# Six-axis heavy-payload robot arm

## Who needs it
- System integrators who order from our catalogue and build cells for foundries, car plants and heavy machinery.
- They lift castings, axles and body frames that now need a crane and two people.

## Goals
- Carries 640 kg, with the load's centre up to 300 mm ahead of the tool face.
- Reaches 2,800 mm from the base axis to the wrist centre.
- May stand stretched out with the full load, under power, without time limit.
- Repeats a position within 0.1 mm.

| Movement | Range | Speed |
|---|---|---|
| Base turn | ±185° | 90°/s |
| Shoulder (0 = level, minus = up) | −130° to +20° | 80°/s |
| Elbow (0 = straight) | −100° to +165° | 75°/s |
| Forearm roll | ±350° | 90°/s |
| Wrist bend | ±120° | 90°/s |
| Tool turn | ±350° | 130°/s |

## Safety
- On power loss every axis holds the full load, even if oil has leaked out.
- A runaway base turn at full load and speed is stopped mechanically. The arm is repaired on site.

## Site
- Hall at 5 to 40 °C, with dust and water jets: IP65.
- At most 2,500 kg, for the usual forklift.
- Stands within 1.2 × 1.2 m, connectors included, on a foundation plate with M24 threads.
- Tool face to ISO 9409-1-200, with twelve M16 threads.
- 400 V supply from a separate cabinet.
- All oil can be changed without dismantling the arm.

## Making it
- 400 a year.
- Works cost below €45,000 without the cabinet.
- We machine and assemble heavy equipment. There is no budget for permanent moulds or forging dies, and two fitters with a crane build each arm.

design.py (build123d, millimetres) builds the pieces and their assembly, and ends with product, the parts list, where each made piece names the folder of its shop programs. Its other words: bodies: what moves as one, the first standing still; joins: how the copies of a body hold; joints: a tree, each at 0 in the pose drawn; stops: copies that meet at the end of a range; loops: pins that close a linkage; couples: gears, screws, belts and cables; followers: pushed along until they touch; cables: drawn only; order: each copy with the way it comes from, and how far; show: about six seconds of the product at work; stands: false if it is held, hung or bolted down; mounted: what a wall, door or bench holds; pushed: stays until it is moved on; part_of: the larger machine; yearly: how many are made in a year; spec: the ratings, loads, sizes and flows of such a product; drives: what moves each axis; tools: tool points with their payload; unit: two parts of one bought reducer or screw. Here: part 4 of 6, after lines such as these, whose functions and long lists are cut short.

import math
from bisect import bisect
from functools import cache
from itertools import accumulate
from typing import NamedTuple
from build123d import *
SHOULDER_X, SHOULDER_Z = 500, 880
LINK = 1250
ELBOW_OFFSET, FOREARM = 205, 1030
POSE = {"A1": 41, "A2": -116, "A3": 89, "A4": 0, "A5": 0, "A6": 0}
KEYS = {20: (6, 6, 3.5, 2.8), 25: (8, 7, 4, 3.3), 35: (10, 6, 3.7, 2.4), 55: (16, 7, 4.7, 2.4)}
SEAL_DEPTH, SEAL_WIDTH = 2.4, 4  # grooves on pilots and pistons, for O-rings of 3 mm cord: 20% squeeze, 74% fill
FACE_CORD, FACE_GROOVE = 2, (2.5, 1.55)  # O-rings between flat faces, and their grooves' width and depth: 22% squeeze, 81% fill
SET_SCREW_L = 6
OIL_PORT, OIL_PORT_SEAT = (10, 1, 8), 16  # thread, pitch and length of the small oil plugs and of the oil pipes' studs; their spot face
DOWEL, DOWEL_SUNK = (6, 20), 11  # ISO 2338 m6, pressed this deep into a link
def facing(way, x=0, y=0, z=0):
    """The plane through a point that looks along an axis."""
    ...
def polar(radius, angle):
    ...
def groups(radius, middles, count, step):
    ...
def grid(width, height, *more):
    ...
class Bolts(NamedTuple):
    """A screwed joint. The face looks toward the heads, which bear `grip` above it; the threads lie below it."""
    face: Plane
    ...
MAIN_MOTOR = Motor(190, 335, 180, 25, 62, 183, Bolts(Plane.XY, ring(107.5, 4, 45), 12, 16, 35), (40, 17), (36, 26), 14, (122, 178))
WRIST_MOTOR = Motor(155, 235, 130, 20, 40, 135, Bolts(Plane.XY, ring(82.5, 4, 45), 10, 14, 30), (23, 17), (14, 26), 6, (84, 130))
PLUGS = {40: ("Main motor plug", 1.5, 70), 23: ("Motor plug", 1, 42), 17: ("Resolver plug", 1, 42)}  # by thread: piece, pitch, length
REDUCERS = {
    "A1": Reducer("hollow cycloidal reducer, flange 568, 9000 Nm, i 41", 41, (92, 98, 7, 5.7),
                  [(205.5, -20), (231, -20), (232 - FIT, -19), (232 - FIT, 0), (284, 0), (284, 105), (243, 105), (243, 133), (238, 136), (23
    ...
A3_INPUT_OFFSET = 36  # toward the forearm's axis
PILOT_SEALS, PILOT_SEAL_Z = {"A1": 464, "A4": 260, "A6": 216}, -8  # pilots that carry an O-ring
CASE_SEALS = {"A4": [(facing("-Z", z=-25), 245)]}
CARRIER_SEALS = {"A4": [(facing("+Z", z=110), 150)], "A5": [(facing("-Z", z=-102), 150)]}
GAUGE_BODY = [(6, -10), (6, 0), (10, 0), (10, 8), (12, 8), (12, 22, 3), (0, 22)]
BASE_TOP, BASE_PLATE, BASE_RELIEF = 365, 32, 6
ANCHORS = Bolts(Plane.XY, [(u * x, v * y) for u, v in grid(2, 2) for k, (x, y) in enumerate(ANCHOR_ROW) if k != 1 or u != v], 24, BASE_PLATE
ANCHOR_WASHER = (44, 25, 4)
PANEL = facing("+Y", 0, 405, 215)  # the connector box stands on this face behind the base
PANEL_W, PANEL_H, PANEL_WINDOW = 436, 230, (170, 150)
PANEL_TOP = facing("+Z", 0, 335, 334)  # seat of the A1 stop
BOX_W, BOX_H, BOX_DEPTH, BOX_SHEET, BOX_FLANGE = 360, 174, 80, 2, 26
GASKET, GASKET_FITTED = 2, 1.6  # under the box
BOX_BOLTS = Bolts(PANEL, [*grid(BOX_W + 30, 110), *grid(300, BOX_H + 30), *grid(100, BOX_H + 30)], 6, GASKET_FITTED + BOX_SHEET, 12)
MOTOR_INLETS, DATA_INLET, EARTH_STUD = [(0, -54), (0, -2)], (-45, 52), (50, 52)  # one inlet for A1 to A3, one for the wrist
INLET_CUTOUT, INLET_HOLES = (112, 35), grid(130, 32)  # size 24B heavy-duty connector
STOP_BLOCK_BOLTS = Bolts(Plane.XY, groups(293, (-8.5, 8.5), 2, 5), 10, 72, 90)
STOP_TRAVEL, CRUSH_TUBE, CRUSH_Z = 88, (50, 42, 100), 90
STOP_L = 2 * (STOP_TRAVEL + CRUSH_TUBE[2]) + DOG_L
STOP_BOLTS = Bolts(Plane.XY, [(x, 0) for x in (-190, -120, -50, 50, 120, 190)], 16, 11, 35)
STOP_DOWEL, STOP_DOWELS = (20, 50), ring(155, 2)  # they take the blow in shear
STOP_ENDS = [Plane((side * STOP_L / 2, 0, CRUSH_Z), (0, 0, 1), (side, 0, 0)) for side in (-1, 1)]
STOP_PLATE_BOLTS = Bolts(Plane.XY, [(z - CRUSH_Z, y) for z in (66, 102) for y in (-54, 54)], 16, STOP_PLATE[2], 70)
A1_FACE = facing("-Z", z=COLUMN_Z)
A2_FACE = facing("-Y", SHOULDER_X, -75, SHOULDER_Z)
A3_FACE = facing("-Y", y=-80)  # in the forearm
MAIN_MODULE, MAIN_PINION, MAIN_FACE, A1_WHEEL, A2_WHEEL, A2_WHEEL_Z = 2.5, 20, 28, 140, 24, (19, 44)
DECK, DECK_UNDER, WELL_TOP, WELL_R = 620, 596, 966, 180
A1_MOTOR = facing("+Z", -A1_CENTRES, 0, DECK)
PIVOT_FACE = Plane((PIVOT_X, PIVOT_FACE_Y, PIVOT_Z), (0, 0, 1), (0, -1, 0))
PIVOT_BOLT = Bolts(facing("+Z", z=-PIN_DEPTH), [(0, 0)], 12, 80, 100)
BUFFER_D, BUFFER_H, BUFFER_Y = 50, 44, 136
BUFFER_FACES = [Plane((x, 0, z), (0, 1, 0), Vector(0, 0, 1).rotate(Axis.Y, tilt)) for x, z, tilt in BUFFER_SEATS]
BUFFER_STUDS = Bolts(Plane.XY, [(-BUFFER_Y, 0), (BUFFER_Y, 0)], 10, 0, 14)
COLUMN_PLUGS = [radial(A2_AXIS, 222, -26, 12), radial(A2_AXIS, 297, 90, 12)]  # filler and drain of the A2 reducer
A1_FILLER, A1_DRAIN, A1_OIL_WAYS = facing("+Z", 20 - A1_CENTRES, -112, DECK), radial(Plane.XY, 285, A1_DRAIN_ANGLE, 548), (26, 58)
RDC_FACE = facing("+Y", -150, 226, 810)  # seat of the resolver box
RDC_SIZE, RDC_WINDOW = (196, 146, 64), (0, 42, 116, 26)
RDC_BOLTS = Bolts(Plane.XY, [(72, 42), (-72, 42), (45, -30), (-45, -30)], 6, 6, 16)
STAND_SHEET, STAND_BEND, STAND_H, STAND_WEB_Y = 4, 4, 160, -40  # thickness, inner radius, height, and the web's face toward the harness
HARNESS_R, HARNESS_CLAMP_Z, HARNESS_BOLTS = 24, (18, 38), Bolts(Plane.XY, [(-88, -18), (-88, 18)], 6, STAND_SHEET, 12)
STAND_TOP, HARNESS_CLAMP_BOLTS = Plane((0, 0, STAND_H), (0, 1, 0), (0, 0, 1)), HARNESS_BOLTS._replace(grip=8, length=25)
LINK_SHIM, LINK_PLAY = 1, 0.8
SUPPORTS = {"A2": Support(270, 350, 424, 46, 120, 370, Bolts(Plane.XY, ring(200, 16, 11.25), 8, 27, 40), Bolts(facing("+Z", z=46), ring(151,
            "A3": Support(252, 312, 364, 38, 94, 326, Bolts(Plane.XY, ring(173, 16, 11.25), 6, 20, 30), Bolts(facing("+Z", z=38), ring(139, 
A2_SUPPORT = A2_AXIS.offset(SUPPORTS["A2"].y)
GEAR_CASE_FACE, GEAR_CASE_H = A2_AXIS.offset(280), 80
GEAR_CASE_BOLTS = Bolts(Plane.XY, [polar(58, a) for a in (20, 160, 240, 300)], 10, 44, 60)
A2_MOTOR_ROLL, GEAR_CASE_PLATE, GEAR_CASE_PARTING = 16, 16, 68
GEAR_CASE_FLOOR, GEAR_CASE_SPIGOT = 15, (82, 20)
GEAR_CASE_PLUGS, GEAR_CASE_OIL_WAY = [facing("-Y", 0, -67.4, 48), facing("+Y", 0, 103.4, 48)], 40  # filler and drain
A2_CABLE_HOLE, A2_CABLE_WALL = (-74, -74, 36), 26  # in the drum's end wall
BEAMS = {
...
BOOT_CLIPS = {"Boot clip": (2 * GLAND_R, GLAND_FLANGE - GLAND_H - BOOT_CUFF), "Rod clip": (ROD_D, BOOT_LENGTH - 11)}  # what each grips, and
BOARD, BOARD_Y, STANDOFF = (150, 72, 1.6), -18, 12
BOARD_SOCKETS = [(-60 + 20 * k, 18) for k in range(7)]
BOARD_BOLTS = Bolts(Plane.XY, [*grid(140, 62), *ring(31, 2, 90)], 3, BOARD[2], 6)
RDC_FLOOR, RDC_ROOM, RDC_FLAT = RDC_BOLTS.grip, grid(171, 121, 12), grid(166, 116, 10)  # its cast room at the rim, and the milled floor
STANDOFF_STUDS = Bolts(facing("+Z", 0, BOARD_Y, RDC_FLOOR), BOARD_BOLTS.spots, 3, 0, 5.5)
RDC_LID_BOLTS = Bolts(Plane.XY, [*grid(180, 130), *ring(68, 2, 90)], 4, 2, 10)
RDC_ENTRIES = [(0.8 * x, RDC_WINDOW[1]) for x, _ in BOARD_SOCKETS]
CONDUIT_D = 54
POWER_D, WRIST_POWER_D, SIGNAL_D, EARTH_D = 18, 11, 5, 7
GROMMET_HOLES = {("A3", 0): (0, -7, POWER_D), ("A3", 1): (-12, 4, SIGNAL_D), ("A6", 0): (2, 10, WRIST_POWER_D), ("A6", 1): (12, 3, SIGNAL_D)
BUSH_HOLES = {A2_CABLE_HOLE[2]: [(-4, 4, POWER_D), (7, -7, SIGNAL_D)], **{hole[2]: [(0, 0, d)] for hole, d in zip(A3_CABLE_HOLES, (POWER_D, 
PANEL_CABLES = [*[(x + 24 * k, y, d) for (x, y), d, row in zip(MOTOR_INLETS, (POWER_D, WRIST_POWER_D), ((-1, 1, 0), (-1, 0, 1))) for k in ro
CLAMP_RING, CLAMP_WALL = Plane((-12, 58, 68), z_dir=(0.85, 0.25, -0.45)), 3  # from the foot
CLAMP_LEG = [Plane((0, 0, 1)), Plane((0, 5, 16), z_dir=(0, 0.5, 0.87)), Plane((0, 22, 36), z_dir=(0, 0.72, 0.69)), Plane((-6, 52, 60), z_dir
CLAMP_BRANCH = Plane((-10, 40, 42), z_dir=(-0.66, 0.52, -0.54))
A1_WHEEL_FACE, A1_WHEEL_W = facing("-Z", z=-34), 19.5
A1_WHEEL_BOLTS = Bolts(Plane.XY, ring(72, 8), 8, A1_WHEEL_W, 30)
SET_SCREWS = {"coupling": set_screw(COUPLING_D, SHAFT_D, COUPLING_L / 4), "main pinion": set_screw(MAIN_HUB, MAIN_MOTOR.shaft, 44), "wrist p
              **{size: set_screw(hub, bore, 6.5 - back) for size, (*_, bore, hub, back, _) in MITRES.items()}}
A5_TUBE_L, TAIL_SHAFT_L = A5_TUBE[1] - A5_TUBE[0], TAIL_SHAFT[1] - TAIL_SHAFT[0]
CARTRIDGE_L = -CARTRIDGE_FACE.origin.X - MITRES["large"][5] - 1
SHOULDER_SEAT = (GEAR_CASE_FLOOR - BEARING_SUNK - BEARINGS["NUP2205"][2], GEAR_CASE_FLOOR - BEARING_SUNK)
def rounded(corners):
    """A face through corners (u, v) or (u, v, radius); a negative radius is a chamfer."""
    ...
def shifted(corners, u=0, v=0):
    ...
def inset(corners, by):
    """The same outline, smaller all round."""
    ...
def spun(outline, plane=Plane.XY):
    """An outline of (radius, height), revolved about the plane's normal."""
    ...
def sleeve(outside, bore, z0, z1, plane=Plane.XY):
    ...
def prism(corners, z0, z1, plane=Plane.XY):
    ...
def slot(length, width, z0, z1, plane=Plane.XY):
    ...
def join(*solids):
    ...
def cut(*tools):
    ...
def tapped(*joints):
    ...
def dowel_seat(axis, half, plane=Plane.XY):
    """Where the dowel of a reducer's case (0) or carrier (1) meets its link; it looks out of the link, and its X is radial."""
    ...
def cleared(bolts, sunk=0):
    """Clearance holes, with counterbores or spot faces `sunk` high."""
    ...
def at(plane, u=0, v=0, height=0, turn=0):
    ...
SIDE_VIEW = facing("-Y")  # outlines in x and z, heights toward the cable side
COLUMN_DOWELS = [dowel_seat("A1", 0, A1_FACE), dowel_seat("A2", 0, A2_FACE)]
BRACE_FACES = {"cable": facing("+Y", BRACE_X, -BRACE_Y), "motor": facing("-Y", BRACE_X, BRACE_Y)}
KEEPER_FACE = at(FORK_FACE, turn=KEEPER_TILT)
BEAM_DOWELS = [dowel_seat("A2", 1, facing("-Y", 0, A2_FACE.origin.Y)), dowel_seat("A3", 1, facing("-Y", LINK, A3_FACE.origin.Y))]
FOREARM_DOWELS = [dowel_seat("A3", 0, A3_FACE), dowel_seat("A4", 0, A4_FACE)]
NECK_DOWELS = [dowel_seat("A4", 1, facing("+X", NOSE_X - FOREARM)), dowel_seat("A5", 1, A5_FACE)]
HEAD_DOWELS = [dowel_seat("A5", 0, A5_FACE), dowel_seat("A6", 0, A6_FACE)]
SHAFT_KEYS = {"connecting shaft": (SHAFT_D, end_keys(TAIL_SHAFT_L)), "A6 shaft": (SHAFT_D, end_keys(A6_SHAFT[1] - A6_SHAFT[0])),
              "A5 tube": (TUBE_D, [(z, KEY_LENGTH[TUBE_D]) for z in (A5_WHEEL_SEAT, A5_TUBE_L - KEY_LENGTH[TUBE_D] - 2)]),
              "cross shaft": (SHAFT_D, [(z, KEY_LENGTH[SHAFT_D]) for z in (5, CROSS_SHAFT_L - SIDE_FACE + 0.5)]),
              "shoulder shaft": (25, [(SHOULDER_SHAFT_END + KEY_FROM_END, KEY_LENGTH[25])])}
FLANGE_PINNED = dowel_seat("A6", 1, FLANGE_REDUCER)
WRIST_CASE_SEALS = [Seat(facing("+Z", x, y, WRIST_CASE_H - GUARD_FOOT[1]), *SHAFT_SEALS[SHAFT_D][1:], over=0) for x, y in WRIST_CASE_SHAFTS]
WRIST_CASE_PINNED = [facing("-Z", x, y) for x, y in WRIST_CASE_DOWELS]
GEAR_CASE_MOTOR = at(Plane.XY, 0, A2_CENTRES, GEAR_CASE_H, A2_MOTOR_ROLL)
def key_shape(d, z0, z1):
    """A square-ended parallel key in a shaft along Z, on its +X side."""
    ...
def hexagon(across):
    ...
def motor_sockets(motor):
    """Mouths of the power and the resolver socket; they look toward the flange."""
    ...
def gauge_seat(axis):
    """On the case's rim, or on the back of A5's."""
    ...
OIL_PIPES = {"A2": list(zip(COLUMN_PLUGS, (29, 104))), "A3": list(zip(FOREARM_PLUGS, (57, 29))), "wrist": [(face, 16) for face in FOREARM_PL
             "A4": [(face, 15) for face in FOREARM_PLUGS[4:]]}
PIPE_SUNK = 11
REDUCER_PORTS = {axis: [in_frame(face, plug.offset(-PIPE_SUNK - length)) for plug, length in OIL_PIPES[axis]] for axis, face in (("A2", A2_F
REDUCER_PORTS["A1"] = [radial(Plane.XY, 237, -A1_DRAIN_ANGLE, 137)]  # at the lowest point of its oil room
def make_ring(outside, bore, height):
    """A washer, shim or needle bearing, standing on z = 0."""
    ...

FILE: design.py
def make_key(d, length):
    with BuildPart() as key:
        join(key_shape(d, 0, length))
    return key.part


def make_bore_circlip(bore):
    groove, thickness, _ = BORE_CLIPS[bore]
    with BuildPart() as clip:
        join(sleeve(groove, groove - 8, 0, thickness))
        cut(prism([(0, 1), (-bore, 12), (-bore, -12), (0, -1)], 0, thickness))
    return clip.part


def make_dowel(d, length):
    with BuildPart() as dowel:
        join(spun([(0, 0), (d / 2, 0, -0.6), (d / 2, length, -0.6), (0, length)]))
    return dowel.part


def make_cord_ring(corners):
    """An O-ring as it lies in a groove that isn't round."""
    path = rounded(corners).outer_wire()
    with BuildPart() as seal:
        with BuildSketch(Plane(path @ 0, z_dir=path % 0)):
            Circle(FACE_CORD / 2)
        sweep(path=path)
    return seal.part


def make_o_ring(bore, cord):
    with BuildPart() as seal:
        Torus((bore + cord) / 2, cord / 2)
    return seal.part


def make_screw_plug(port):
    """DIN 906."""
    with BuildPart() as plug:
        join(sleeve(port.size, 0, -port.length, 0))
        cut(prism(hexagon(port.size / 2), -port.length / 2, 1))
    return plug.part


def make_hexagon_plug(port, collar, across):
    """DIN 910."""
    with BuildPart() as plug:
        join(spun([(0, -port.length), (port.size / 2, -port.length), (port.size / 2, 0), (collar / 2, 0), (collar / 2, 3), (0, 3)]), prism(hexagon(across), 3, 9))
    return plug.part


def make_oil_pipe(length):
    """A key in its mouth screws it into the port."""
    size, _, stud = OIL_PORT
    with BuildPart() as pipe:
        join(spun([(3.2, -stud), (size / 2, -stud), (size / 2, 0), (7.2, 0), (7.2, length), (3.2, length)]))
        cut(prism(hexagon(8), length - 8, length + 1))
    return pipe.part


def make_sliding_seal(d, way):
    """A slipper ring and the O-ring behind it, as one; its groove lies outside (1) or inside (-1) the diameter that it runs on."""
    depth, width = SLIDING_GROOVE
    lip, back = d / 2 - 0.4 * way, d / 2 + way * (depth + 0.5)
    with BuildPart() as seal:
        join(spun([(lip, 0.4, -1.2), (back, 0.4, 1.6), (back, width - 0.4, 1.6), (lip, width - 0.4, -1.2)]))
    return seal.part


def make_guide_strip(outside, bore):
    with BuildPart() as strip:
        join(sleeve(outside, bore, 0.1, GUIDE_GROOVE[1] - 0.1))
        cut(prism(shifted(grid(outside, 2), outside / 2), 0, GUIDE_GROOVE[1]))
    return strip.part


def make_valve():
    """A capped test and filling coupling, M14."""
    with BuildPart() as valve:
        join(spun([(0, -10), (7, -10), (7, 0), (8, 0), (8, 18), (10, 18), (10, 38, 3), (0, 38)]), prism(hexagon(19), 0, 8))
    return valve.part


def make_breather():
    with BuildPart() as breather:
        join(spun([(0, -10), (7, -10), (7, 0), (8, 0), (8, 20), (10, 20), (10, BREATHER_H - 4), (8, BREATHER_H), (0, BREATHER_H)]), prism(hexagon(19), 0, 16))
    return breather.part


def make_breather_cap():
    with BuildPart() as cap:
        join(spun([(0, 0), (8, 0), (8, 14, 4), (0, 14)]))
    return cap.part


def make_grease_nipple():
    """DIN 71412 A."""
    with BuildPart() as nipple:
        join(spun([(0, -5.5), (3, -5.5), (3, 0), (2.2, 6), (3.25, 8), (2, 10.5), (0, 10.5)]), prism(hexagon(7), 0, 3))
    return nipple.part


def make_rod_stud():
    with BuildPart() as stud:
        join(sleeve(ROD_STUD.size, 0, -2 * ROD_STUD.length, 0))
    return stud.part


def make_set_screw():
    with BuildPart() as screw:
        join(spun([(0, -SET_SCREW_L), (3, -SET_SCREW_L, -0.6), (3, 0), (0, 0)]))
        cut(prism(hexagon(3), -2.3, 1))
    return screw.part


def make_grommet():
    with BuildPart() as grommet:
        join(spun([(0, -3), (GROMMET_D / 2 - 2, -3), (GROMMET_D / 2 - 2, -12), (GROMMET_D / 2 + 0.5, -12), (GROMMET_D / 2 + 0.5, 0), (0, 0)]))
        cut([sleeve(d, 0, -4, 1, facing("+Z", x, y)) for x, y, d in GROMMET_HOLES.values()])
    return grommet.part


def make_cable_bush(d, wall):
    """Lines a hole in a drum's end wall; its membrane closes round the motor's cables."""
    with BuildPart() as bush:
        join(spun([(d / 2 - 1.5, -wall, 0.5), (d / 2 + 0.4, -wall), (d / 2 + 0.4, 7), (0, 7), (0, 3), (d / 2 - 1.5, 3)]))
        cut([sleeve(cable, 0, 2, 8, facing("+Z", x, y)) for x, y, cable in BUSH_HOLES[d]])
    return bush.part


def make_harness_entry():
    """Closes the base's window, and takes the pull and the twist of the harness off the contacts."""
    with BuildPart() as entry:
        join(prism(inset(grid(*PANEL_WINDOW, 20), -1.2), -14, 0))
        cut([sleeve(d, 0, -15, 1, facing("+Z", x, y)) for x, y, d in PANEL_CABLES])
    return entry.part


def make_harness_clamp():
    (low, high), bore, (x, _) = HARNESS_CLAMP_Z, 2 * HARNESS_R + POWER_D, HARNESS_BOLTS.spots[0]
    with BuildPart() as clamp:
        join(prism(shifted(grid(22, 50, 4), x), 0, HARNESS_CLAMP_BOLTS.grip), sleeve(bore + 20, 0, low, high))
        join(prism([(x - 10, 4), (x + 10, 4), (x + 10, low, 4), (-bore / 2, low), (-bore / 2, high), (x - 10, high, 10)], -10, 10, SIDE_VIEW))
        cut(sleeve(bore, 0, low - 1, high + 1), cleared(HARNESS_CLAMP_BOLTS))
    return clamp.part


def make_cable_entry():
    """Closes the resolver box's window and grips its seven cables."""
    x, y, length, width = RDC_WINDOW
    with BuildPart() as entry:
        join(slot(length + 2.4, width + 2.4, 0, RDC_FLOOR, at(Plane.XY, x, y)), slot(length + 5, width + 5, RDC_FLOOR, RDC_FLOOR + 3, at(Plane.XY, x, y)))
        cut([sleeve(SIGNAL_D, 0, -1, RDC_FLOOR + 4, at(Plane.XY, *spot)) for spot in RDC_ENTRIES])
    return entry.part


def make_conduit_holder():
    centre = facing("+X", z=-HOLDER_H)
    with BuildPart() as holder:
        join(prism(grid(20, 48), -HOLDER_H, 0), sleeve(CONDUIT_D + 12, 0, -10, 10, centre))
        cut(sleeve(CONDUIT_D + 3, 0, -11, 11, centre), tapped(HOLDER_BOLTS))
    return holder.part


def make_gauge():
    with BuildPart() as gauge:
        join(spun([(0, -10), (9, -10), (9, 0), (12, 0), (12, 6), (20, 8), (20, 24, 2), (0, 24)]))
    return gauge.part


def make_gauge_cartridge():
    """A capped seat for a measuring probe, on a link."""
    with BuildPart() as cartridge:
        join(spun([(0, -10), *GAUGE_BODY]))
    return cartridge.part


def make_accumulator():
    r, wall = ACCUMULATOR[0] / 2, ACCUMULATOR[1]
    with BuildPart() as accumulator:
        join(spun([(4, -16), (10, -16), (10, 0), (17, 0), (17, 14), (r, 23, 62), (r, 173, 62), (22, 183), (22, 200, 4), (0, 200),
                   (0, 175), (20, 175), (r - wall, 167, 50), (r - wall, 30, 50), (14, 22), (4, 22)]))
        join(prism(hexagon(41), 0, 13) - sleeve(20, 0, -1, 14))
    return accumulator.part


def make_boot():
    (root, crest), step, end = BOOT_RADII, GLAND_FLANGE - GLAND_H + 1, BOOT_LENGTH - BOOT_CUFF
    large, small, pitch = GLAND_R - 0.5, ROD_D / 2 - 0.5, (end - 6) / BOOT_FOLDS
    folds = [(r, 6 + pitch * (k + share)) for k in range(BOOT_FOLDS) for r, share in ((crest, 0), (root, 0.5))] + [(crest, end)]
    with BuildPart() as boot:
        join(spun([(large, step - BOOT_CUFF - 4), (large + BOOT_WALL, step - BOOT_CUFF - 4), (large + BOOT_WALL, step + 5, 3), (crest + 6, step + 5), (crest + 6, step + 15, 3), (crest, step + 15),
                   *folds, (small + BOOT_WALL, end), (small + BOOT_WALL, BOOT_LENGTH), (small, BOOT_LENGTH), (small, end - 1.5), (root + 10, end - 1.5),
                   *[(r - 6, z) for r, z in reversed(folds[:-1])], (crest - 6, step + 12), (crest + 3, step + 12), (crest + 3, step + 2), (large, step + 2)]))
    return boot.part


def make_boot_clip(name):
    bore = BOOT_CLIPS[name][0] + 2 * BOOT_WALL - 1.4
    return make_ring(bore + 1.4, bore, 9)


def make_wiper():
    groove, mouth, width = WIPER_GROOVE
    r = ROD_D / 2
    with BuildPart() as wiper:
        join(spun([(r + 0.6, 0.1), (groove / 2 + 0.3, 0.1), (groove / 2 + 0.3, width - 0.1), (mouth / 2 - 0.1, width - 0.1), (mouth / 2 - 0.1, width + 2), (r - 0.4, width + 3), (r + 0.6, width)]))
    return wiper.part


def make_buffer():
    with BuildPart() as buffer:
        join(spun([(0, -BUFFER_STUDS.length), (5, -BUFFER_STUDS.length), (5, 0), (BUFFER_D / 2, 0), (BUFFER_D / 2, BUFFER_H, 3), (0, BUFFER_H)]))
    return buffer.part


def make_plug(d):
    """A keyed cable plug; its nut reaches over the socket. Its shell goes on over the crimped contacts once the cable is laid."""
    r, length = d / 2, PLUGS[d][2]
    with BuildPart() as plug:
        join(spun([(0, 0), (r, 0), (r, -9), (r + 2.5, -9), (r + 2.5, 10), (r + 0.5, 12), (r + 0.5, length - 8), (r - 2.5, length), (0, length)]))
    return plug.part


def make_nut(size):
    """ISO 4032."""
    across, height = {4: (7, 3.2), 6: (10, 5.2), 8: (13, 6.8), 25: (32, 5)}[size]
    with BuildPart() as nut:
        with BuildSketch():
            RegularPolygon(across / 2, 6, major_radius=False)
            Circle(size / 2, mode=Mode.SUBTRACT)
        extrude(amount=height)
    return nut.part


INLET_BOLTS = Bolts(Plane.XY, INLET_HOLES, 4, 4, 12)


def make_motor_inlet():
    """Size 24B bulkhead housing with its pin insert."""
    with BuildPart() as inlet:
        join(prism(grid(140, 43, 4), 0, INLET_BOLTS.grip), prism(grid(118, 43, 4), INLET_BOLTS.grip, 29), prism(grid(104, 33, 2), -14, 0))
        cut(prism(grid(106, 34, 2), 12, 30), cleared(INLET_BOLTS))
    return inlet.part


def make_data_inlet():
    """M23 panel socket with an M25 thread."""
    with BuildPart() as inlet:
        join(spun([(0, -14), (12.5, -14), (12.5, 0), (16, 0), (16, 4), (11.5, 4), (11.5, 22), (9.5, 22), (9.5, 10), (0, 10)]))
    return inlet.part


def make_standoff():
    with BuildPart() as standoff:
        join(prism(hexagon(5.5), 0, STANDOFF), sleeve(3, 0, -STANDOFF_STUDS.length, 0))
        cut(sleeve(3, 0, STANDOFF - 7, STANDOFF))
    return standoff.part


def make_conduit_clamp():
    def leg(d):
        return Solid.make_loft([Wire.make_circle(d / 2, Plane(plane.origin, Vector(0, 1, 0).cross(plane.z_dir), plane.z_dir)) for plane in CLAMP_LEG])

    r = CONDUIT_D / 2 + 12
    with BuildPart() as clamp:
        join(prism(grid(*CLAMP_FOOT, 8), 0, CLAMP_BOLTS.grip), leg(GROMMET_D + 2 * CLAMP_WALL))
        join(spun([(0, -18), (r, -18, 3), (r, 6, 3), (r - 4, 6), (r - 4, 28, 20), (0, 28)], CLAMP_RING), sleeve(SLEEVE_D + 2 * CLAMP_WALL + 1, 0, 0, 34, CLAMP_BRANCH))
        cut(spun([(0, -20), (CONDUIT_D / 2 + 0.5, -20), (CONDUIT_D / 2 + 0.5, 28 - CLAMP_WALL, 14), (0, 28 - CLAMP_WALL)], CLAMP_RING), leg(GROMMET_D), sleeve(SLEEVE_D + 1, 0, 0, 44, CLAMP_BRANCH))
        cut(sleeve(GROMMET_D - 1, 0, -1, 3), cleared(CLAMP_BOLTS))
    return clamp.part


def make_sleeve_clip():
    """DIN 3016; the sleeve runs along Y."""
    with BuildPart() as clip:
        join(prism([(-8, -8), (22, -8), (22, 8), (-8, 8)], 0, CLIP_BOLT.grip), sleeve(SLEEVE_D + 4, SLEEVE_D + 1, -8, 8, facing("+Y", 22, 0, SLEEVE_D / 2 + 3)))
        cut(cleared(CLIP_BOLT))
    return clip.part



FLOOR = Location()
COLUMN = Rot(0, 0, POSE["A1"] - 90)
SHOULDER = COLUMN * Pos(SHOULDER_X, 0, SHOULDER_Z) * Rot(0, POSE["A2"], 0)
ELBOW = SHOULDER * Pos(LINK, 0, 0) * Rot(0, POSE["A3"], 0)
WRIST = ELBOW * Pos(FOREARM, 0, ELBOW_OFFSET)
CYLINDER = COLUMN * BALANCER.location
FLIP = Rot(180, 0, 0)  # turns a keyed piece end for end


def on(link, plane, *shift):
    return link * at(plane, *shift).location


def up(height):
    return Pos(0, 0, height)


def heading(place, way=(0, 0, 1)):
    return (place * Pos(*way)).position - place.position


def meshed(angle, wheel_turn, wheel, pinion):
    """How far a pinion that stands at `angle` about its wheel is turned."""
    return angle + 180 + (180 + (angle - wheel_turn) * wheel) / pinion


REDUCER_AT = {"A1": on(COLUMN, A1_FACE), "A2": on(COLUMN, A2_FACE), "A3": on(ELBOW, A3_FACE), "A4": on(ELBOW, A4_FACE), "A5": on(WRIST, A5_FACE), "A6": on(WRIST, A6_FACE)}
CARRIER_AT = {**REDUCER_AT, "A1": on(FLOOR, A1_FACE), "A2": on(SHOULDER, facing("-Y", y=A2_FACE.origin.Y)), "A3": on(SHOULDER, A3_FACE, LINK)}
GEAR_CASE_AT, ELBOW_FLANGE_AT, WRIST_CASE_AT = on(COLUMN, GEAR_CASE_FACE), on(ELBOW, A3_MOTOR), on(ELBOW, WRIST_CASE_FACE)
MOTOR_AT = {"A1": on(COLUMN, A1_MOTOR, 0, 0, 0, -90), "A2": on(GEAR_CASE_AT, GEAR_CASE_MOTOR, 0, 0, 0, 90), "A3": on(ELBOW_FLANGE_AT, ELBOW_FLANGE_TOP, 0, 0, 0, 90),
            **{axis: on(ELBOW, face) for axis, face in TAIL_MOTORS.items()}, "A6": on(ELBOW, WRIST_CASE_FACE, 0, 0, WRIST_CASE_H, 180)}
HALF_TOOTH = {size: 180 / gear[1] for size, gear in MITRES.items()}
# shafts along the forearm, their origins over A3 and their keys on +X
A5_TUBE_AT = on(ELBOW, A4_AXIS, 0, 0, 0, HALF_TOOTH["large"])
SHAFT_AT = {**{axis: on(ELBOW, A4_AXIS, *polar(WRIST_CENTRES, angle), 0, meshed(angle, HALF_TOOTH["large"], WRIST_WHEEL, WRIST_PINION)) for axis, angle in TAIL_ANGLES.items()},
            "A6": on(ELBOW, A4_AXIS, 0, 0, 0, HALF_TOOTH["small"])}
ROTOR_AT = {"A1": on(COLUMN, A1_MOTOR, 0, 0, 0, meshed(180, 0, A1_WHEEL, MAIN_PINION)), "A2": on(GEAR_CASE_AT, GEAR_CASE_MOTOR, 0, 0, 0, meshed(90, 0, A2_WHEEL, MAIN_PINION) - A2_MOTOR_ROLL),
            "A3": on(ELBOW_FLANGE_AT, ELBOW_FLANGE_TOP), **{axis: SHAFT_AT[axis] * up(TAIL_X) * FLIP for axis in TAIL_ANGLES}, "A6": SHAFT_AT["A6"] * up(WRIST_CASE_FACE.origin.X - WRIST_CASE_H) * FLIP}
INPUT_AT = {**REDUCER_AT, "A3": REDUCER_AT["A3"] * Pos(0, A3_INPUT_OFFSET), "A4": REDUCER_AT["A4"] * Rot(0, 0, HALF_TOOTH["large"]), "A6": REDUCER_AT["A6"] * Rot(0, 0, HALF_TOOTH["small"])}
TRUNNION_AT = {"rear": on(WRIST, NECK_SIDE), "front": on(WRIST, FRONT_TRUNNION)}
PANEL_AT, RDC_AT, CLAMP_AT = on(FLOOR, PANEL, 0, 0, GASKET_FITTED + BOX_DEPTH), on(COLUMN, RDC_FACE), on(ELBOW, FOREARM_SIDE_PADS[1])
MANIFOLD_AT = CYLINDER * up(MANIFOLD_Z)
EYE_VIEW = Plane((0, 0, 0), (0, 0, 1), (-1, 0, 0))

# ================================================================ fitting: each step records its copies, their bodies and their joins

FITTED, BODIES, JOINS, GROUPS = {}, {"base": []}, [], []


def last(piece):
    return f"{piece}-{len(FITTED[piece])}"


def fit(piece, body, *places):
    names = []
    for place in places:
        FITTED.setdefault(piece, []).append(place)
        names.append(last(piece))
    BODIES.setdefault(body, []).extend(names)
    return names


def put(names, place, travel):
    """They come along the place's Z; from its underside if the travel is negative."""
    return {"put": names, "from": heading(place) * math.copysign(1, travel), "travel": abs(travel)} if travel else {"put": names}


def mount(piece, body, place, travel=0, **joins):
    step = put(fit(piece, body, place), place, travel)
    JOINS.extend([last(piece), last(other), kind] for kind, other in joins.items())
    return step


def several(piece, body, places, travel):
    return put(fit(piece, body, *places), places[0], travel)


def singly(step):
    return [{**step, "put": [name]} for name in step["put"]]


def sideways(step, axis):
    """One at a time, each brought in toward the axis before its last move."""
    steps = []
    for name in step["put"]:
        piece, _, number = name.rpartition("-")
        x, y, _ = (axis.inverse() * FITTED[piece][int(number) - 1]).position
        steps.append({"put": [name], "path": [step["from"] * (step["travel"] + 3), heading(axis, (2 * x, 2 * y, 0))]})
    return steps


def screws(bolts, body, place, kind="Screw"):
    return several(f"{kind} M{bolts.size}x{bolts.length}", body, [place * spot for spot in bolts.places(bolts.grip)], bolts.length + 2)


def group(name, place, travel, *steps):
    GROUPS.append({"group": name, "steps": list(steps)})
    return put(["@" + name], place, travel)


def keyed(shaft, which, body, place, along=0):
    """One of a shaft's keys; in a recess it first comes `along` the shaft."""
    d, keys = SHAFT_KEYS[shaft]
    start, length = keys[which]
    names = fit(f"Key {KEYS[d][0]}x{KEYS[d][1]}x{length}", body, place * up(start))
    return {"put": names, "path": [heading(place, (5, 0, 0)), heading(place) * along]} if along else put(names, place * Rot(0, 90, 0), 12)


def pinched(hub, body, place):
    """The set screw of a hub, its point on the shaft."""
    hole = SET_SCREWS[hub]
    return mount("Set screw", body, on(place, hole.face, 0, 0, SET_SCREW_L + 1 - hole.length), hole.length + 2)


def hub(piece, kind, body, place, travel, shaft):
    """A gear that is pushed onto its shaft with the set screw in it."""
    return group(f"{piece} on {last(shaft)}".lower(), place, travel, mount(piece, body, place, press=shaft), pinched(kind, body, place))


def in_groove(piece, body, face):
    return mount(piece, body, face * up(FACE_CORD / 2 - FACE_GROOVE[1]), 80)


def face_seal(bore, body, face):
    return in_groove(f"O-ring {bore}x{FACE_CORD}", body, face)


def bearing(size, shaft, housing, place, travel, inner=None, outer=None):
    """A ball or roller bearing between two bodies, its rings pressed onto and into the pieces named."""
    rings = fit(f"Bearing {size} inner ring", shaft, place) + fit(f"Bearing {size} outer ring", housing, place)
    JOINS.extend([name, last(seat), "press"] for name, seat in zip(rings, (inner, outer)) if seat)
    return put(rings, place, travel)


def pinned(piece, body, place, *seats):
    """A link, and the dowels that are pressed into it."""
    return [mount(piece, body, place), *[mount("Dowel", body, on(place, seat, 0, 0, -DOWEL_SUNK), DOWEL[1], press=piece) for seat in seats]]


def reducer(axis, case, carrier, shaft):
    """The unit, with its O-rings."""
    unit, place = REDUCERS[axis], REDUCER_AT[axis]
    _, _, first, second, lip = unit.race
    parts = [*fit(f"{axis} reducer case", case, place), *fit(f"{axis} reducer carrier", carrier, CARRIER_AT[axis]), *fit(f"{axis} reducer input", shaft, INPUT_AT[axis]),
             *fit(f"{axis} main bearing", case, place * up(first), place * up(second)), *fit(f"{axis} lip seal", case, place * up(lip - unit.seal[2] / 2))]
    if unit.gauge:
        parts += fit(f"{axis} reducer gauge", case, on(place, gauge_seat(axis)))
    steps = [put(parts, place, 0)]
    steps += [face_seal(bore, body, on(place, face)) for body, seals in ((case, CASE_SEALS), (carrier, CARRIER_SEALS)) for face, bore in seals.get(axis, [])]
    if axis in PILOT_SEALS:
        steps.append(mount(f"O-ring {PILOT_SEALS[axis] - 5}x3", case, place * up(PILOT_SEAL_Z), -60))
    return steps


def motor(axis, body):
    size, unit, place = *(("Main", MAIN_MOTOR) if axis < "A4" else ("Wrist", WRIST_MOTOR)), MOTOR_AT[axis]
    fixed = [name for part in ("housing", "stator", "brake", "resolver") for name in fit(f"{size} motor {part}", body, place)]
    return [put(fixed + fit(f"{size} motor rotor", f"{axis} rotor", ROTOR_AT[axis]), place, 0), *([face_seal(unit.seal, body, place * FLIP)] if axis != "A3" else [])]


def geared_motor(axis):
    return [group(f"{axis} motor", MOTOR_AT[axis], 420, *motor(axis, "column"),
                  hub("Main pinion", "main pinion", f"{axis} rotor", ROTOR_AT[axis] * up(-MAIN_MOTOR.shaft_length), -60, "Main motor rotor"),
                  *plugs(axis, "column")),
            screws(MAIN_MOTOR.bolts, "column", MOTOR_AT[axis])]


def coupling(axis):
    """Its set screw holds it on the connecting shaft, where its mouth shows in the tail's opening; A6's is held on the motor."""
    body, place = f"{axis} rotor", ROTOR_AT[axis] * FLIP * up(6)
    place, travel = (place, 40) if axis == "A6" else (place * up(COUPLING_L) * FLIP, 40)
    return [mount("Coupling", body, place, travel), pinched("coupling", body, place)]


def wrist_motor(axis):
    return [group(f"{axis} motor", MOTOR_AT[axis], 90, *motor(axis, "forearm"), *(coupling(axis) if axis == "A6" else [])), screws(WRIST_MOTOR.bolts, "forearm", MOTOR_AT[axis])]


def sockets(axis):
    """Thread and place of the motor's power and resolver socket."""
    unit = MAIN_MOTOR if axis < "A4" else WRIST_MOTOR
    return [(d, on(MOTOR_AT[axis], mouth)) for d, mouth in zip(unit.plugs, motor_sockets(unit))]


def plugs(axis, body):
    return [mount(PLUGS[d][0], body, place, 12) for d, place in sockets(axis)]


def oil_plugs(body, link, faces, piece="Oil plug"):
    return [mount(piece, body, on(link, face), 14) for face in faces]


def oil_pipes(room, body, link):
    return [mount(f"Oil pipe {length}", body, on(link, plug, 0, 0, -PIPE_SUNK - length), length + 22) for plug, length in OIL_PIPES[room]]

def stop_steps():
    bracket = on(FLOOR, PANEL_TOP)
    steps = [*[mount("Stop dowel", "base", bracket * Pos(*spot, -STOP_DOWEL[1] / 2), 30, press="Base") for spot in STOP_DOWELS],
             mount("Stop bracket", "base", bracket, 40), *singly(screws(STOP_BOLTS, "base", bracket, "Black screw")),
             put(fit("Stop dog", "stop dog", on(bracket, SIDE_VIEW)), on(bracket, STOP_ENDS[1]), STOP_L)]
    for side, end in zip(("left", "right"), (on(bracket, face) for face in STOP_ENDS)):
        steps += [group(f"{side} crush element", end, CRUSH_TUBE[2] + 30, mount("Stop plate", "base", end), mount("Crush tube", "base", end * FLIP, 20, weld="Stop plate")),
                  screws(STOP_PLATE_BOLTS, "base", end, "Black screw")]
    return steps


def column_steps():
    a1, a2, wheel, support = REDUCERS["A1"], REDUCERS["A2"], on(REDUCER_AT["A1"], A1_WHEEL_FACE), on(COLUMN, A2_SUPPORT)
    deck, shelf = COLUMN * up(DECK), on(COLUMN * up(DECK), STAND_TOP)
    stand = group("harness stand", deck, 0, mount("Harness stand", "column", deck), mount("Harness clamp", "column", shelf, 20), screws(HARNESS_CLAMP_BOLTS, "column", shelf),
                  several("Nut M6", "column", [shelf * spot * FLIP for spot in HARNESS_CLAMP_BOLTS.places(-STAND_SHEET)], 20))
    return [
        # the column lies on its back while the reducer and the base go on, so that their screws are driven from the side
        group("column", COLUMN, 0,
              *pinned("Column", "column", COLUMN, *COLUMN_DOWELS),
              group("A1 reducer", REDUCER_AT["A1"], 130, *reducer("A1", "column", "base", "A1 input"), *oil_plugs("column", REDUCER_AT["A1"], REDUCER_PORTS["A1"], "Small oil plug"),
                    mount("A1 wheel", "A1 input", wheel, 40), screws(A1_WHEEL_BOLTS, "A1 input", wheel),
                    mount("Cable tube", "base", up(BASE_TOP), 240, press="A1 reducer carrier")),
              screws(a1.case_bolts, "column", REDUCER_AT["A1"]), screws(STOP_BLOCK_BOLTS, "column", REDUCER_AT["A1"]),
              mount("Lip seal", "column", deck * FLIP, -30, press="Column"),
              group("base", FLOOR, -200, *pinned("Base", "base", FLOOR, dowel_seat("A1", 1, A1_FACE)), *stop_steps()), screws(a1.output_bolts, "base", CARRIER_AT["A1"])),
        *singly(several("Anchor washer", "base", ANCHORS.places(ANCHORS.grip), 20)),
        *singly(several("Anchor bolt", "base", ANCHORS.places(ANCHORS.grip + ANCHOR_WASHER[2]), ANCHORS.length + 2)),
        {**stand, "path": [heading(COLUMN, move) for move in ((0, 0, 20), (-160, 0, 0), (0, 0, 360))]},
        screws(HARNESS_BOLTS, "column", deck, "Bright screw"),
        *geared_motor("A1"),
        group("A2 reducer", REDUCER_AT["A2"], 210, *reducer("A2", "column", "link", "A2 input")),
        screws(a2.case_bolts, "column", REDUCER_AT["A2"]),
        mount("Cable bush 36", "column", support * Pos(*A2_CABLE_HOLE[:2]), 200, press="Column"),
        put(fit("A2 support outer ring", "column", support) + fit("A2 support inner ring", "link", on(SHOULDER, facing("+Y", y=SUPPORTS["A2"].y))), support, 180),
        screws(SUPPORTS["A2"].outer_bolts, "column", support),
        *[several("Buffer", "column", [COLUMN * stud for stud in BUFFER_STUDS.on(face).places()], 20) for face in BUFFER_FACES],
        *oil_pipes("A2", "column", COLUMN),
        *oil_plugs("column", COLUMN, [COLUMN_PLUGS[0], A1_FILLER, A1_DRAIN]), *oil_plugs("column", COLUMN, COLUMN_PLUGS[1:], "Drain plug")]


def holder_steps():
    """Each conduit holder goes in through the nearer pocket of the beam."""
    steps = []
    for face, moves in zip(HOLDER_FACES, ([(0, 30), (100, 14), (147, 0), (0, -220)], [(0, 60), (-290, 0), (0, -220)])):
        place = on(SHOULDER, face)
        steps += [{"put": fit("Conduit holder", "link", place), "path": [heading(SHOULDER, (x, y, 0)) for x, y in moves]}, screws(HOLDER_BOLTS, "link", place)]
    return steps


def shoulder_gear_steps():
    seat, clip = (GEAR_CASE_AT * up(z) for z in SHOULDER_SEAT)
    return [mount("Shoulder gear case", "column", GEAR_CASE_AT), bearing("NUP2205", "A2 input", "column", seat, 90, outer="Shoulder gear case"),
            mount("Bore circlip 52", "column", clip, 80, snap="Shoulder gear case"), mount("Shoulder shaft", "A2 input", GEAR_CASE_AT, 330, press="Bearing NUP2205 inner ring"),
            mount("Circlip 25", "A2 input", seat * FLIP, 250, snap="Shoulder shaft"),
            mount("Shaft seal 25", "column", GEAR_CASE_AT * up(-GEAR_CASE_SPIGOT[1]), -240, press="Shoulder gear case"),
            keyed("shoulder shaft", 0, "A2 input", GEAR_CASE_AT), *oil_plugs("column", GEAR_CASE_AT, GEAR_CASE_PLUGS)]


def link_steps():
    support, plates = on(ELBOW, A3_SUPPORT), {side: on(SHOULDER, face, 0, 0, LINK_SHIM) for side, face in BRACE_FACES.items()}
    cable_side, motor_side = (on(SHOULDER, beam.view) for beam in BEAMS.values())
    steps = [
        group("cable beam", cable_side, 200, *pinned("Cable beam", "link", SHOULDER, *BEAM_DOWELS), *holder_steps()),
        screws(REDUCERS["A2"].output_bolts, "link", CARRIER_AT["A2"]),
        group("forearm", motor_side, 200,
              *pinned("Forearm", "forearm", ELBOW, *FOREARM_DOWELS), group("A3 reducer", REDUCER_AT["A3"], 360, *reducer("A3", "forearm", "link", "A3 rotor")),
              screws(REDUCERS["A3"].case_bolts, "forearm", REDUCER_AT["A3"]),
              *[mount(f"Cable bush {d}", "forearm", support * Pos(x, y), 110, press="Forearm") for x, y, d in A3_CABLE_HOLES],
              put(fit("A3 support outer ring", "forearm", support) + fit("A3 support inner ring", "link", on(SHOULDER, A3_SUPPORT, LINK)), support, 100),
              screws(SUPPORTS["A3"].outer_bolts, "forearm", support), *oil_pipes("A3", "forearm", ELBOW),
              *oil_plugs("forearm", ELBOW, FOREARM_PLUGS[:1], "Drain plug"), *oil_plugs("forearm", ELBOW, FOREARM_PLUGS[1:2])),
        screws(REDUCERS["A3"].output_bolts, "link", CARRIER_AT["A3"]),
        group("brace", motor_side, 100, mount("Brace tube", "link", on(SHOULDER, facing("-Y", BRACE_X))), *[mount("Brace plate", "link", plate, -20, weld="Brace tube") for plate in plates.values()],
              *[mount("Brace shim", "link", plate * up(-LINK_SHIM), -20) for plate in plates.values()]),
        *singly(screws(BRACE_BOLTS, "link", plates["cable"], "Bright screw")),
        mount("Elbow shim", "link", on(SHOULDER, A3_SUPPORT, LINK, 0, SUPPORTS["A3"].width), 60),
        put(fit("Motor beam", "link", SHOULDER), motor_side, 200),
        *[screws(bolts, "link", SHOULDER) for bolts in BEAMS["motor"].bolts],
        *singly(screws(BRACE_BOLTS, "link", plates["motor"], "Bright screw")),
        group("shoulder gear", GEAR_CASE_AT, 360, *shoulder_gear_steps()),
        screws(GEAR_CASE_BOLTS, "column", GEAR_CASE_AT),
        *geared_motor("A2"),
        group("elbow flange", ELBOW_FLANGE_AT, 160, mount("Elbow motor flange", "forearm", ELBOW_FLANGE_AT),
              *[face_seal(bore, "forearm", on(ELBOW_FLANGE_AT, face)) for face, bore in ELBOW_SEALS]),
        screws(MAIN_MOTOR.bolts, "forearm", ELBOW_FLANGE_AT),
        group("A3 motor", MOTOR_AT["A3"], 250, *motor("A3", "forearm")),
        screws(ELBOW_MOTOR_BOLTS, "forearm", MOTOR_AT["A3"])]
    return steps + [mount("Gauge cartridge", body, link * bolts.places()[0], 12) for body, link, bolts in (("link", SHOULDER, BEAM_GAUGE), ("forearm", ELBOW, FOREARM_GAUGE))]


def cross_shaft_steps(which, housing):
    """A trunnion with its shaft and mitre gear, screwed into the neck or the head."""
    body, trunnion = f"{which} cross shaft", TRUNNION_AT[which]
    apex, (*_, back, floor) = trunnion * up(NECK_SIDE.origin.Y), MITRES["small"]
    shaft = apex * up(floor)
    steps = [mount("Cross shaft", body, shaft), keyed("cross shaft", 0, body, shaft),
             hub("Small mitre gear", "small", body, apex * FLIP, -130, "Cross shaft"), mount("Shim 20", body, apex * up(back), 100),
             group(f"{which} trunnion", trunnion, 100, mount("Trunnion", housing, trunnion), face_seal(TRUNNION_SEAL, housing, trunnion * FLIP),
                   *[bearing("6004", body, housing, trunnion * up(z), travel, "Cross shaft", "Trunnion") for z, travel in ((-TRUNNION_SPIGOT[1], -20), (TRUNNION_H - 12, 20))]),
             mount("Spacer 20", body, trunnion * up(TRUNNION_H), 30), keyed("cross shaft", 1, body, shaft)]
    return [group(body, trunnion, 130, *steps), screws(TRUNNION_BOLTS, housing, trunnion)]


def side_gear_steps(which, body):
    gear = TRUNNION_AT[which] * up(TRUNNION_H + SPACER[2])
    return [mount("Side gear", body, gear, 30), mount("Circlip 20", f"{which} cross shaft", gear * up(SIDE_FACE), 10, snap="Cross shaft")]


def hand_steps():
    """The swivel head, with the A5 and A6 reducers and the gears between them."""
    a5, a6, idler, cover = REDUCERS["A5"], REDUCERS["A6"], on(WRIST, IDLER_FACE), on(WRIST, COVER_FACE)
    return [
        group("swivel head", REDUCER_AT["A6"], 300, *pinned("Swivel head", "head", WRIST, *HEAD_DOWELS)),
        group("A5 reducer", REDUCER_AT["A5"], 160, *reducer("A5", "head", "neck", "A5 input"),
              hub("Large mitre gear", "large", "A5 input", on(WRIST, SIDE_VIEW), 50, "A5 reducer input")),
        screws(a5.case_bolts, "head", REDUCER_AT["A5"]),
        *sideways(screws(a5.output_bolts, "neck", REDUCER_AT["A5"]), REDUCER_AT["A5"]),
        *cross_shaft_steps("rear", "neck"),
        mount("Lip seal", "head", on(WRIST, SIDE_VIEW, 0, 0, -CHEEK_GAP[0]), 80, press="Swivel head"),
        bearing("61818", "neck", "head", on(WRIST, GEAR_FLOOR, 0, 0, -BEARINGS["61818"][2]), 50, "Trunnion", "Swivel head"),
        *side_gear_steps("rear", "rear side gear"),
        *cross_shaft_steps("front", "head"),
        *side_gear_steps("front", "front cross shaft"),
        mount("Idler pin", "head", idler, 50, press="Swivel head"),
        group("idler", idler, 30, mount("Idler", "idler", idler * up(SPACER[2]) * Rot(0, 0, 180 / SIDE_TEETH)), bearing("6004", "head", "idler", idler * up(IDLER_SEAT[0]), 20, "Idler pin", "Idler"),
              mount("Bore circlip 42", "idler", idler * up(IDLER_SEAT[1]), 10, snap="Idler")),
        mount("Circlip 20", "head", idler * up(IDLER_SEAT[1]), 10, snap="Idler pin"),
        group("side cover", cover, 20, mount("Side cover", "head", cover), in_groove("Cover seal", "head", cover * FLIP)),
        screws(COVER_BOLTS, "head", cover),
        group("A6 reducer", REDUCER_AT["A6"], 70, *reducer("A6", "head", "flange", "A6 input"),
              hub("Small mitre gear", "small", "A6 input", INPUT_AT["A6"] * up(FRONT_TRUNNION.origin.X - A6_FACE.origin.X) * FLIP, 40, "A6 reducer input")),
        screws(a6.case_bolts, "head", REDUCER_AT["A6"]),
        group("tool flange", REDUCER_AT["A6"], 30, *pinned("Tool flange", "flange", on(WRIST, FLANGE_FACE), FLANGE_PINNED)),
        screws(a6.output_bolts, "flange", REDUCER_AT["A6"]),
        *oil_plugs("neck", WRIST, NECK_PLUGS), *oil_plugs("head", WRIST, HEAD_PLUGS, "Small oil plug")]


def cartridge_steps():
    """The A5 tube in its two bearings, and the A6 shaft inside it."""
    cartridge, tube, shaft = on(WRIST, CARTRIDGE_FACE), A5_TUBE_AT * up(A5_TUBE[0]), SHAFT_AT["A6"] * up(A6_SHAFT[0])
    recess = A5_TUBE_AT * up(FOREARM - MITRES["large"][6])
    return [
        mount("A5 tube", "A5 tube", tube),
        keyed("A5 tube", 1, "A5 tube", tube),
        hub("Large mitre gear", "large", "A5 tube", A5_TUBE_AT * up(FOREARM), 50, "A5 tube"),
        mount("Shim 35", "A5 tube", cartridge * up(-CARTRIDGE_L - 1), 380),
        group("cartridge", cartridge, 380, mount("Cartridge", "neck", cartridge),
              *[bearing("6007", "A5 tube", "neck", cartridge * up(z), travel, "A5 tube", "Cartridge") for z, travel in ((-CARTRIDGE_L, -20), (CARTRIDGE_FLANGE[1] - 14, 20))]),
        mount("A6 shaft", "A6 rotor", shaft, -430),
        bearing("6004", "A6 rotor", "A5 tube", recess * up(-BEARINGS["6004"][2]), 50, "A6 shaft", "Large mitre gear"),
        mount("Shim 20", "A6 rotor", recess, 40),
        keyed("A6 shaft", 1, "A6 rotor", shaft, 40),
        hub("Small mitre gear", "small", "A6 rotor", SHAFT_AT["A6"] * up(FOREARM), 40, "A6 shaft"),
        keyed("A6 shaft", 0, "A6 rotor", shaft)]


def connecting_shaft_steps(axis):
    body, shaft, end = f"{axis} rotor", SHAFT_AT[axis] * up(TAIL_SHAFT[0]), SHAFT_AT[axis] * up(TAIL_SHAFT[1])
    front, rear = (end * up(-back) for back in TAIL_SHAFT_SEATS)
    width, seal = BEARINGS["NJ204"][2], on(WRIST_CASE_AT, WRIST_CASE_SEALS[axis == "A5"].face)
    pinion, travel = (end * FLIP, -50) if axis == "A4" else (front * up(width + BEARING_SUNK + SPACER[2]), 50)
    return [group(f"{axis} connecting shaft", shaft, TAIL_SHAFT_L + 10, mount("Connecting shaft", body, shaft), mount("Circlip 20", body, rear * FLIP, -120, snap="Connecting shaft"),
                  bearing("NJ204", body, "forearm", rear, 120, "Connecting shaft", "Wrist gear case"), mount("Bearing spacer", "forearm", rear * up(width), 110),
                  bearing("NJ204", body, "forearm", front, 70, "Connecting shaft", "Wrist gear case")),
            mount("Bore circlip 47", "forearm", front * up(width), 60, snap="Wrist gear case"), mount("Long spacer 20", body, front * up(width), 60),
            keyed("connecting shaft", 1, body, shaft, 30), hub("Wrist pinion", "wrist pinion", body, pinion, travel, "Connecting shaft"),
            mount("Shaft seal 20", "forearm", seal * FLIP, -TAIL_SHAFT_L, press="Wrist gear case"),
            mount("Shaft guard", "forearm", seal * Rot(0, 0, 180 * (axis == "A4")), TAIL_SHAFT_L, glue="Wrist gear case"),
            keyed("connecting shaft", 0, body, shaft)]


def wrist_case_steps():
    seat = A5_TUBE_AT * up(A5_TUBE[0])
    return [*pinned("Wrist gear case", "forearm", WRIST_CASE_AT, *WRIST_CASE_PINNED), bearing("6007", "A5 tube", "forearm", seat, 70, "A5 tube", "Wrist gear case"),
            mount("Bore circlip 62", "forearm", seat * up(BEARINGS["6007"][2]), 60, snap="Wrist gear case"), *connecting_shaft_steps("A4"), *connecting_shaft_steps("A5")]


def wrist_steps():
    a4, forward, wheel = REDUCERS["A4"], REDUCER_AT["A4"], A5_TUBE_AT * up(A5_WHEEL_X)
    return [
        group("wrist", forward, 930, *pinned("Wrist neck", "neck", WRIST, *NECK_DOWELS), group("wrist shafts", forward, -280, *cartridge_steps()),
              screws(CARTRIDGE_BOLTS, "neck", on(WRIST, CARTRIDGE_FACE)),
              group("A4 reducer", forward, -240, *reducer("A4", "forearm", "neck", "A4 input")),
              *sideways(screws(a4.output_bolts, "neck", forward), forward), *hand_steps(),
              mount("A4 wheel", "A4 input", INPUT_AT["A4"] * up(a4.input[-1][1]), -90, press="A4 reducer input"),
              mount("Circlip 35", "A5 tube", wheel * up(WRIST_FACE), -90, snap="A5 tube"), keyed("A5 tube", 0, "A5 tube", A5_TUBE_AT * up(A5_TUBE[0])),
              mount("A5 wheel", "A5 wheel", wheel, -90), mount("Circlip 35", "A5 tube", wheel * FLIP, 90, snap="A5 tube"),
              group("wrist gear case", WRIST_CASE_AT, 120, *wrist_case_steps()),
              screws(WRIST_CASE_BOLTS, "forearm", WRIST_CASE_AT), *wrist_motor("A6"), *plugs("A6", "forearm"), *coupling("A4"), *coupling("A5")),
        *singly(screws(a4.case_bolts, "forearm", forward)),
        *oil_pipes("wrist", "forearm", ELBOW), *oil_pipes("A4", "forearm", ELBOW), *oil_plugs("forearm", ELBOW, FOREARM_PLUGS[2:]),
        *wrist_motor("A4"), *wrist_motor("A5")]


def eye_steps(piece, body, place, port):
    rows = [place * turn * up(GREASE_GAP / 2) for turn in (Location(), FLIP)]
    return [*[mount("Needle bearing", body, row, 40, press=piece) for row in rows],
            *[mount("Eye seal", body, row * up(NEEDLE_BEARING[2]), 20, press=piece) for row in rows], mount("Grease nipple", body, on(place, port.face), 10)]


def counterbalance_steps():
    eye, cap, manifold = on(CYLINDER, EYE_VIEW), CYLINDER * up(EYE_FLAT), MANIFOLD_AT
    gland, rod_eye = manifold * up(MANIFOLD_H), on(CYLINDER * up(BALANCER_LINE.length), EYE_VIEW)
    rod = CYLINDER * up(BALANCER_LINE.length - ROD_EYE_FOOT - ROD_LENGTH)
    pin_end, keeper, piston = on(COLUMN, PIVOT_FACE, 0, 0, EYE_W + 1.5), on(SHOULDER, KEEPER_FACE), rod * FLIP
    breather = on(cap, BREATHER_PORT.face)
    unit = group(
        "counterbalance", eye, 200,
        mount("Barrel", "cylinder", CYLINDER * up(BARREL_Z)), mount("Barrel cap", "cylinder", cap, -20, weld="Barrel"), mount("Manifold", "cylinder", manifold, 20, weld="Barrel"),
        put(fit("Rear eye", "cylinder", eye), CYLINDER, -20), *eye_steps("Rear eye", "cylinder", eye, GREASE_PORT),
        group("piston rod", rod, 420, mount("Piston rod", "rod", rod),
              group("piston", rod, -30, mount("Piston", "rod", piston), mount("Bore seal", "rod", piston * up(PISTON_SEAL), 40, press="Piston"),
                    *[mount("Piston guide", "rod", piston * up(z), math.copysign(20, z), snap="Piston") for z in PISTON_GUIDES], mount("O-ring 31x3", "rod", piston * up(PISTON_O_RING + SEAL_WIDTH / 2), -20)),
              screws(PISTON_BOLT, "rod", piston)),
        group("gland", gland, 220, mount("Gland", "cylinder", gland), mount("Gland seal", "cylinder", gland * up(GLAND_O_RING + SEAL_WIDTH / 2), -20),
              *[mount("Rod seal", "cylinder", gland * up(z), 50) for z in GLAND_SEALS],
              *[mount("Rod guide", "cylinder", gland * up(z), math.copysign(20, z), snap="Gland") for z in GLAND_GUIDES], mount("Rod wiper", "cylinder", gland * up(WIPER_Z), 20, snap="Gland")),
        screws(GLAND_BOLTS, "cylinder", gland, "Black screw"), mount("Boot", "cylinder", gland * up(GLAND_H), 170, press="Gland"),
        *[mount(name, "cylinder", gland * up(GLAND_H + z), 180, clamp="Boot") for name, (_, z) in BOOT_CLIPS.items()],
        mount("Rod stud", "rod", rod * up(ROD_LENGTH + ROD_STUD.length), 30), put(fit("Rod eye", "rod", rod_eye), rod, 30),
        *eye_steps("Rod eye", "rod", rod_eye, ROD_GREASE_PORT),
        *[mount("Accumulator", "cylinder", on(manifold, port.face), 20) for port in ACCUMULATOR_PORTS],
        *[mount(name, "cylinder", on(manifold, port.face), 14) for name, port in zip(("Relief valve", "Pressure gauge", "Filling valve"), VALVE_PORTS)],
        *oil_plugs("cylinder", manifold, BLEED_PORTS, "Bleed plug"),
        put(fit("Breather", "cylinder", breather) + fit("Breather cap", "cylinder", breather * up(BREATHER_H)), breather, 20))
    JOINS.append([last("Rear eye"), last("Barrel cap"), "weld"])
    # it comes from the side with its tail raised, goes forward over the column's boss into the fork, and is swung down
    return [{"put": unit["put"], "turn": {"at": rod_eye.position, "axis": heading(CYLINDER, (1, 0, 0)), "angle": 10}, "path": [heading(CYLINDER) * -170, heading(eye) * 220]},
            mount("Pivot pin", "column", on(COLUMN, PIVOT_FACE), 200, press="Column"), {**screws(PIVOT_BOLT, "column", on(COLUMN, PIVOT_FACE)), "travel": 220},
            mount("Rod pin", "link", keeper, 170), mount("Keeper plate", "link", keeper, 20), screws(PIN_BOLTS, "link", keeper), screws(KEEPER_BOLTS, "link", keeper, "Bright screw"),
            mount("Pin cap", "column", pin_end, 20), screws(PIN_BOLTS, "column", pin_end)]

def wiring_steps():
    inside, board, lid = up(-BOX_SHEET) * FLIP, RDC_AT * Pos(0, BOARD_Y, RDC_FLOOR + STANDOFF), RDC_AT * up(RDC_SIZE[2])
    data, earth, *inlets = (PANEL_AT * Pos(*spot) for spot in (DATA_INLET, EARTH_STUD, *MOTOR_INLETS))
    box = [mount("Connector box", "base", PANEL_AT * up(-BOX_DEPTH))]
    for inlet in inlets:
        box += [mount("Motor inlet", "base", inlet, 20), screws(INLET_BOLTS, "base", inlet), several("Nut M4", "base", [inlet * spot * inside for spot in INLET_BOLTS.places()], 10)]
    steps = [
        mount("Harness entry", "base", PANEL.location, 30, press="Base"), mount("Box gasket", "base", PANEL.location, 20),
        group("connector box", PANEL_AT, 100, *box, mount("Data inlet", "base", data, 20), mount("Lock nut", "base", data * inside, 20),
              mount("Earth stud", "base", earth * inside, 30), mount("Earth nut", "base", earth, 30)),
        screws(BOX_BOLTS, "base", FLOOR, "Black screw"),
        mount("Resolver box", "column", RDC_AT, 20), screws(RDC_BOLTS, "column", RDC_AT), mount("Cable entry", "column", RDC_AT, 70, press="Resolver box"),
        several("Standoff", "column", [RDC_AT * spot for spot in STANDOFF_STUDS.places()], 70),
        mount("Resolver board", "column", board, 60), screws(BOARD_BOLTS, "column", board),
        in_groove("Lid seal", "column", lid), mount("Resolver box lid", "column", lid, 10), screws(RDC_LID_BOLTS, "column", lid),
        mount("Grommet", "forearm", on(ELBOW, GROMMET_FACE), 30, press="Forearm"), mount("Conduit clamp", "forearm", CLAMP_AT, 20), screws(CLAMP_BOLTS, "forearm", CLAMP_AT, "Bright screw")]
    for face in CLIP_FACES:
        steps += [mount("Sleeve clip", "forearm", on(ELBOW, face), 10), screws(CLIP_BOLT, "forearm", on(ELBOW, face), "Bright screw")]
    return steps + [step for axis in ("A3", "A4", "A5") for plug in plugs(axis, "forearm") for step in sideways(plug, MOTOR_AT[axis])]


ORDER = [*column_steps(), *link_steps(), *wrist_steps(), *counterbalance_steps(), *wiring_steps()]

# ================================================================ harness: each way is a list of (body, point)


def way(body, link, *points):
    return [(body, (link * Pos(*point)).position) for point in points]


def courses(points):
    legs = [(b - a) / (b - a).length ** 2 for (_, a), (_, b) in zip(points, points[1:])]
    return [(come + go).normalized() for come, go in zip(legs[:1] + legs, legs + legs[-1:])]


def beside(points, side, u, v):
    """The way of one strand in a bundle: u toward `side`, v across."""
    strand = []
    for (body, point), course in zip(points, courses(points)):
        side = (side - course * side.dot(course)).normalized()
        strand.append((body, point + side * u + course.cross(side) * v))
    return strand


def hairpin(x, sides, z, toward=1):
    r = (sides[1] - sides[0]) / 2
    return [(x + toward * u, sides[0] + r + v, z) for u, v in groups(r, [0], 5, 45)]


def into(axis, socket):
    d, place = sockets(axis)[socket]
    return way("column" if axis < "A3" else "forearm", place, (0, 0, PLUGS[d][2] + 2), (0, 0, PLUGS[d][2]))


def cable(d, finish, points):
    return {"d": d, "finish": finish, "through": [[body, point, course] for (body, point), course in zip(points, courses(points))]}


HOLDER_EYES = [face.offset(-HOLDER_H).origin for face in HOLDER_FACES]
# the conduit slides in its two holders and in the column's port as A2 and A3 turn
CONDUIT = [*way("column", COLUMN, (150, -92, 690), (232, -176, 648), (333, -258, 630), (425, -304, 700), (474, -330, 816)),
           *way("link", SHOULDER, (150, -325, -7), HOLDER_EYES[1], (700, -328, 0), HOLDER_EYES[0], (1107, -307, 28)),
           *way("forearm", ELBOW, (-11, -328, 81), (92, -320, 185)), *way("forearm", CLAMP_AT * CLAMP_RING.location, (0, 0, -24), (0, 0, -4))]
SLEEVE = [*way("forearm", CLAMP_AT * CLAMP_BRANCH.location, (0, 0, 20), (0, 0, 36)),
          *way("forearm", ELBOW, (186, -194, 252), *[(x, -196, z) for angle in (SLEEVE_CLIPS[0] - 6, SLEEVE_CLIPS[0], SLEEVE_CLIPS[0] + 6, 90, 108, SLEEVE_CLIPS[1], 133) for x, z in [polar(SLEEVE_R, angle)]])]
# A6's two cables lie in a loop over the shaft guard, 850 long from the grommet, so that the wrist can be drawn out 450 to reach their plugs
SERVICE_LOOP = [(240, -116, 212), (196, -116, 252), (140, -108, 280), *hairpin(70, (-100, -10), 290, -1), (280, -60, 305)]
ELBOW_RUN = [(226, -78, 172), (120, 8, 176), (10, 42, 150)]  # of A3's cables, under the shafts to the drum
PANEL_RUN = (-14, -100, -140)  # from the inlets straight through the harness entry
BOARD_TOP = RDC_FLOOR + STANDOFF + BOARD[2]
# Between the harness entry and the harness clamp nothing holds the leads: they hang in a loop down to the base's foot, and rise on A1 through the cable tube.
# They twist along all of this way, in cable grease, and are clamped untwisted with A1 at zero
LOOP_R, LOOP_Z, RISER_ANGLES = 100, 52, (150, 30, 90, 210, 270, 330)  # bend and lowest height of the bundle's middle; places of the six motor cables round it
ARCH_Z = DECK + STAND_H + HARNESS_CLAMP_Z[1] + 2  # over the clamp each lead arches down again
HARNESS_FALL = way("column", COLUMN, *[(119, -60, z) for z in (ARCH_Z, 788, 754)], (128, -70, 715))  # to the conduit


def riser(hole, x, y):
    """From a hole of the harness entry to the clamp."""
    loop = [(x + (hole[0] - x) * share, LOOP_R + u, LOOP_Z + LOOP_R + v) for share, (u, v) in zip((1, 0.8, 0.4, 0), groups(LOOP_R - y, [247.5], 4, -45))]
    return [*way("base", FLOOR, *loop, (x, y, LOOP_Z + LOOP_R + 45)), *way("column", Rot(0, 0, POSE["A1"]), *[(x, y, z) for z in (ARCH_Z - 26, ARCH_Z)])]


def arched(rising, falling):
    """Two ways, joined by a half circle."""
    (_, a), (_, b) = rising[-1], falling[0]
    return [*rising, *[("column", (a + b) / 2 + (a - b) / 2 * u + Vector(0, 0, (a - b).length / 2 * v)) for u, v in groups(1, [90], 3, 45)], *falling]


def from_board(k):
    x, y = BOARD_SOCKETS[k]
    r = (RDC_WINDOW[1] - BOARD_Y - y) / 2
    arch = [(x * (0.9 - 0.1 * u / r), RDC_WINDOW[1] - r + u, BOARD_TOP + 12 + v) for u, v in groups(r, [90], 5, -45)]
    return way("column", RDC_AT, (x, BOARD_Y + y, BOARD_TOP + 1), *arch, *[(*RDC_ENTRIES[k], z) for z in (14, 0, -30)])
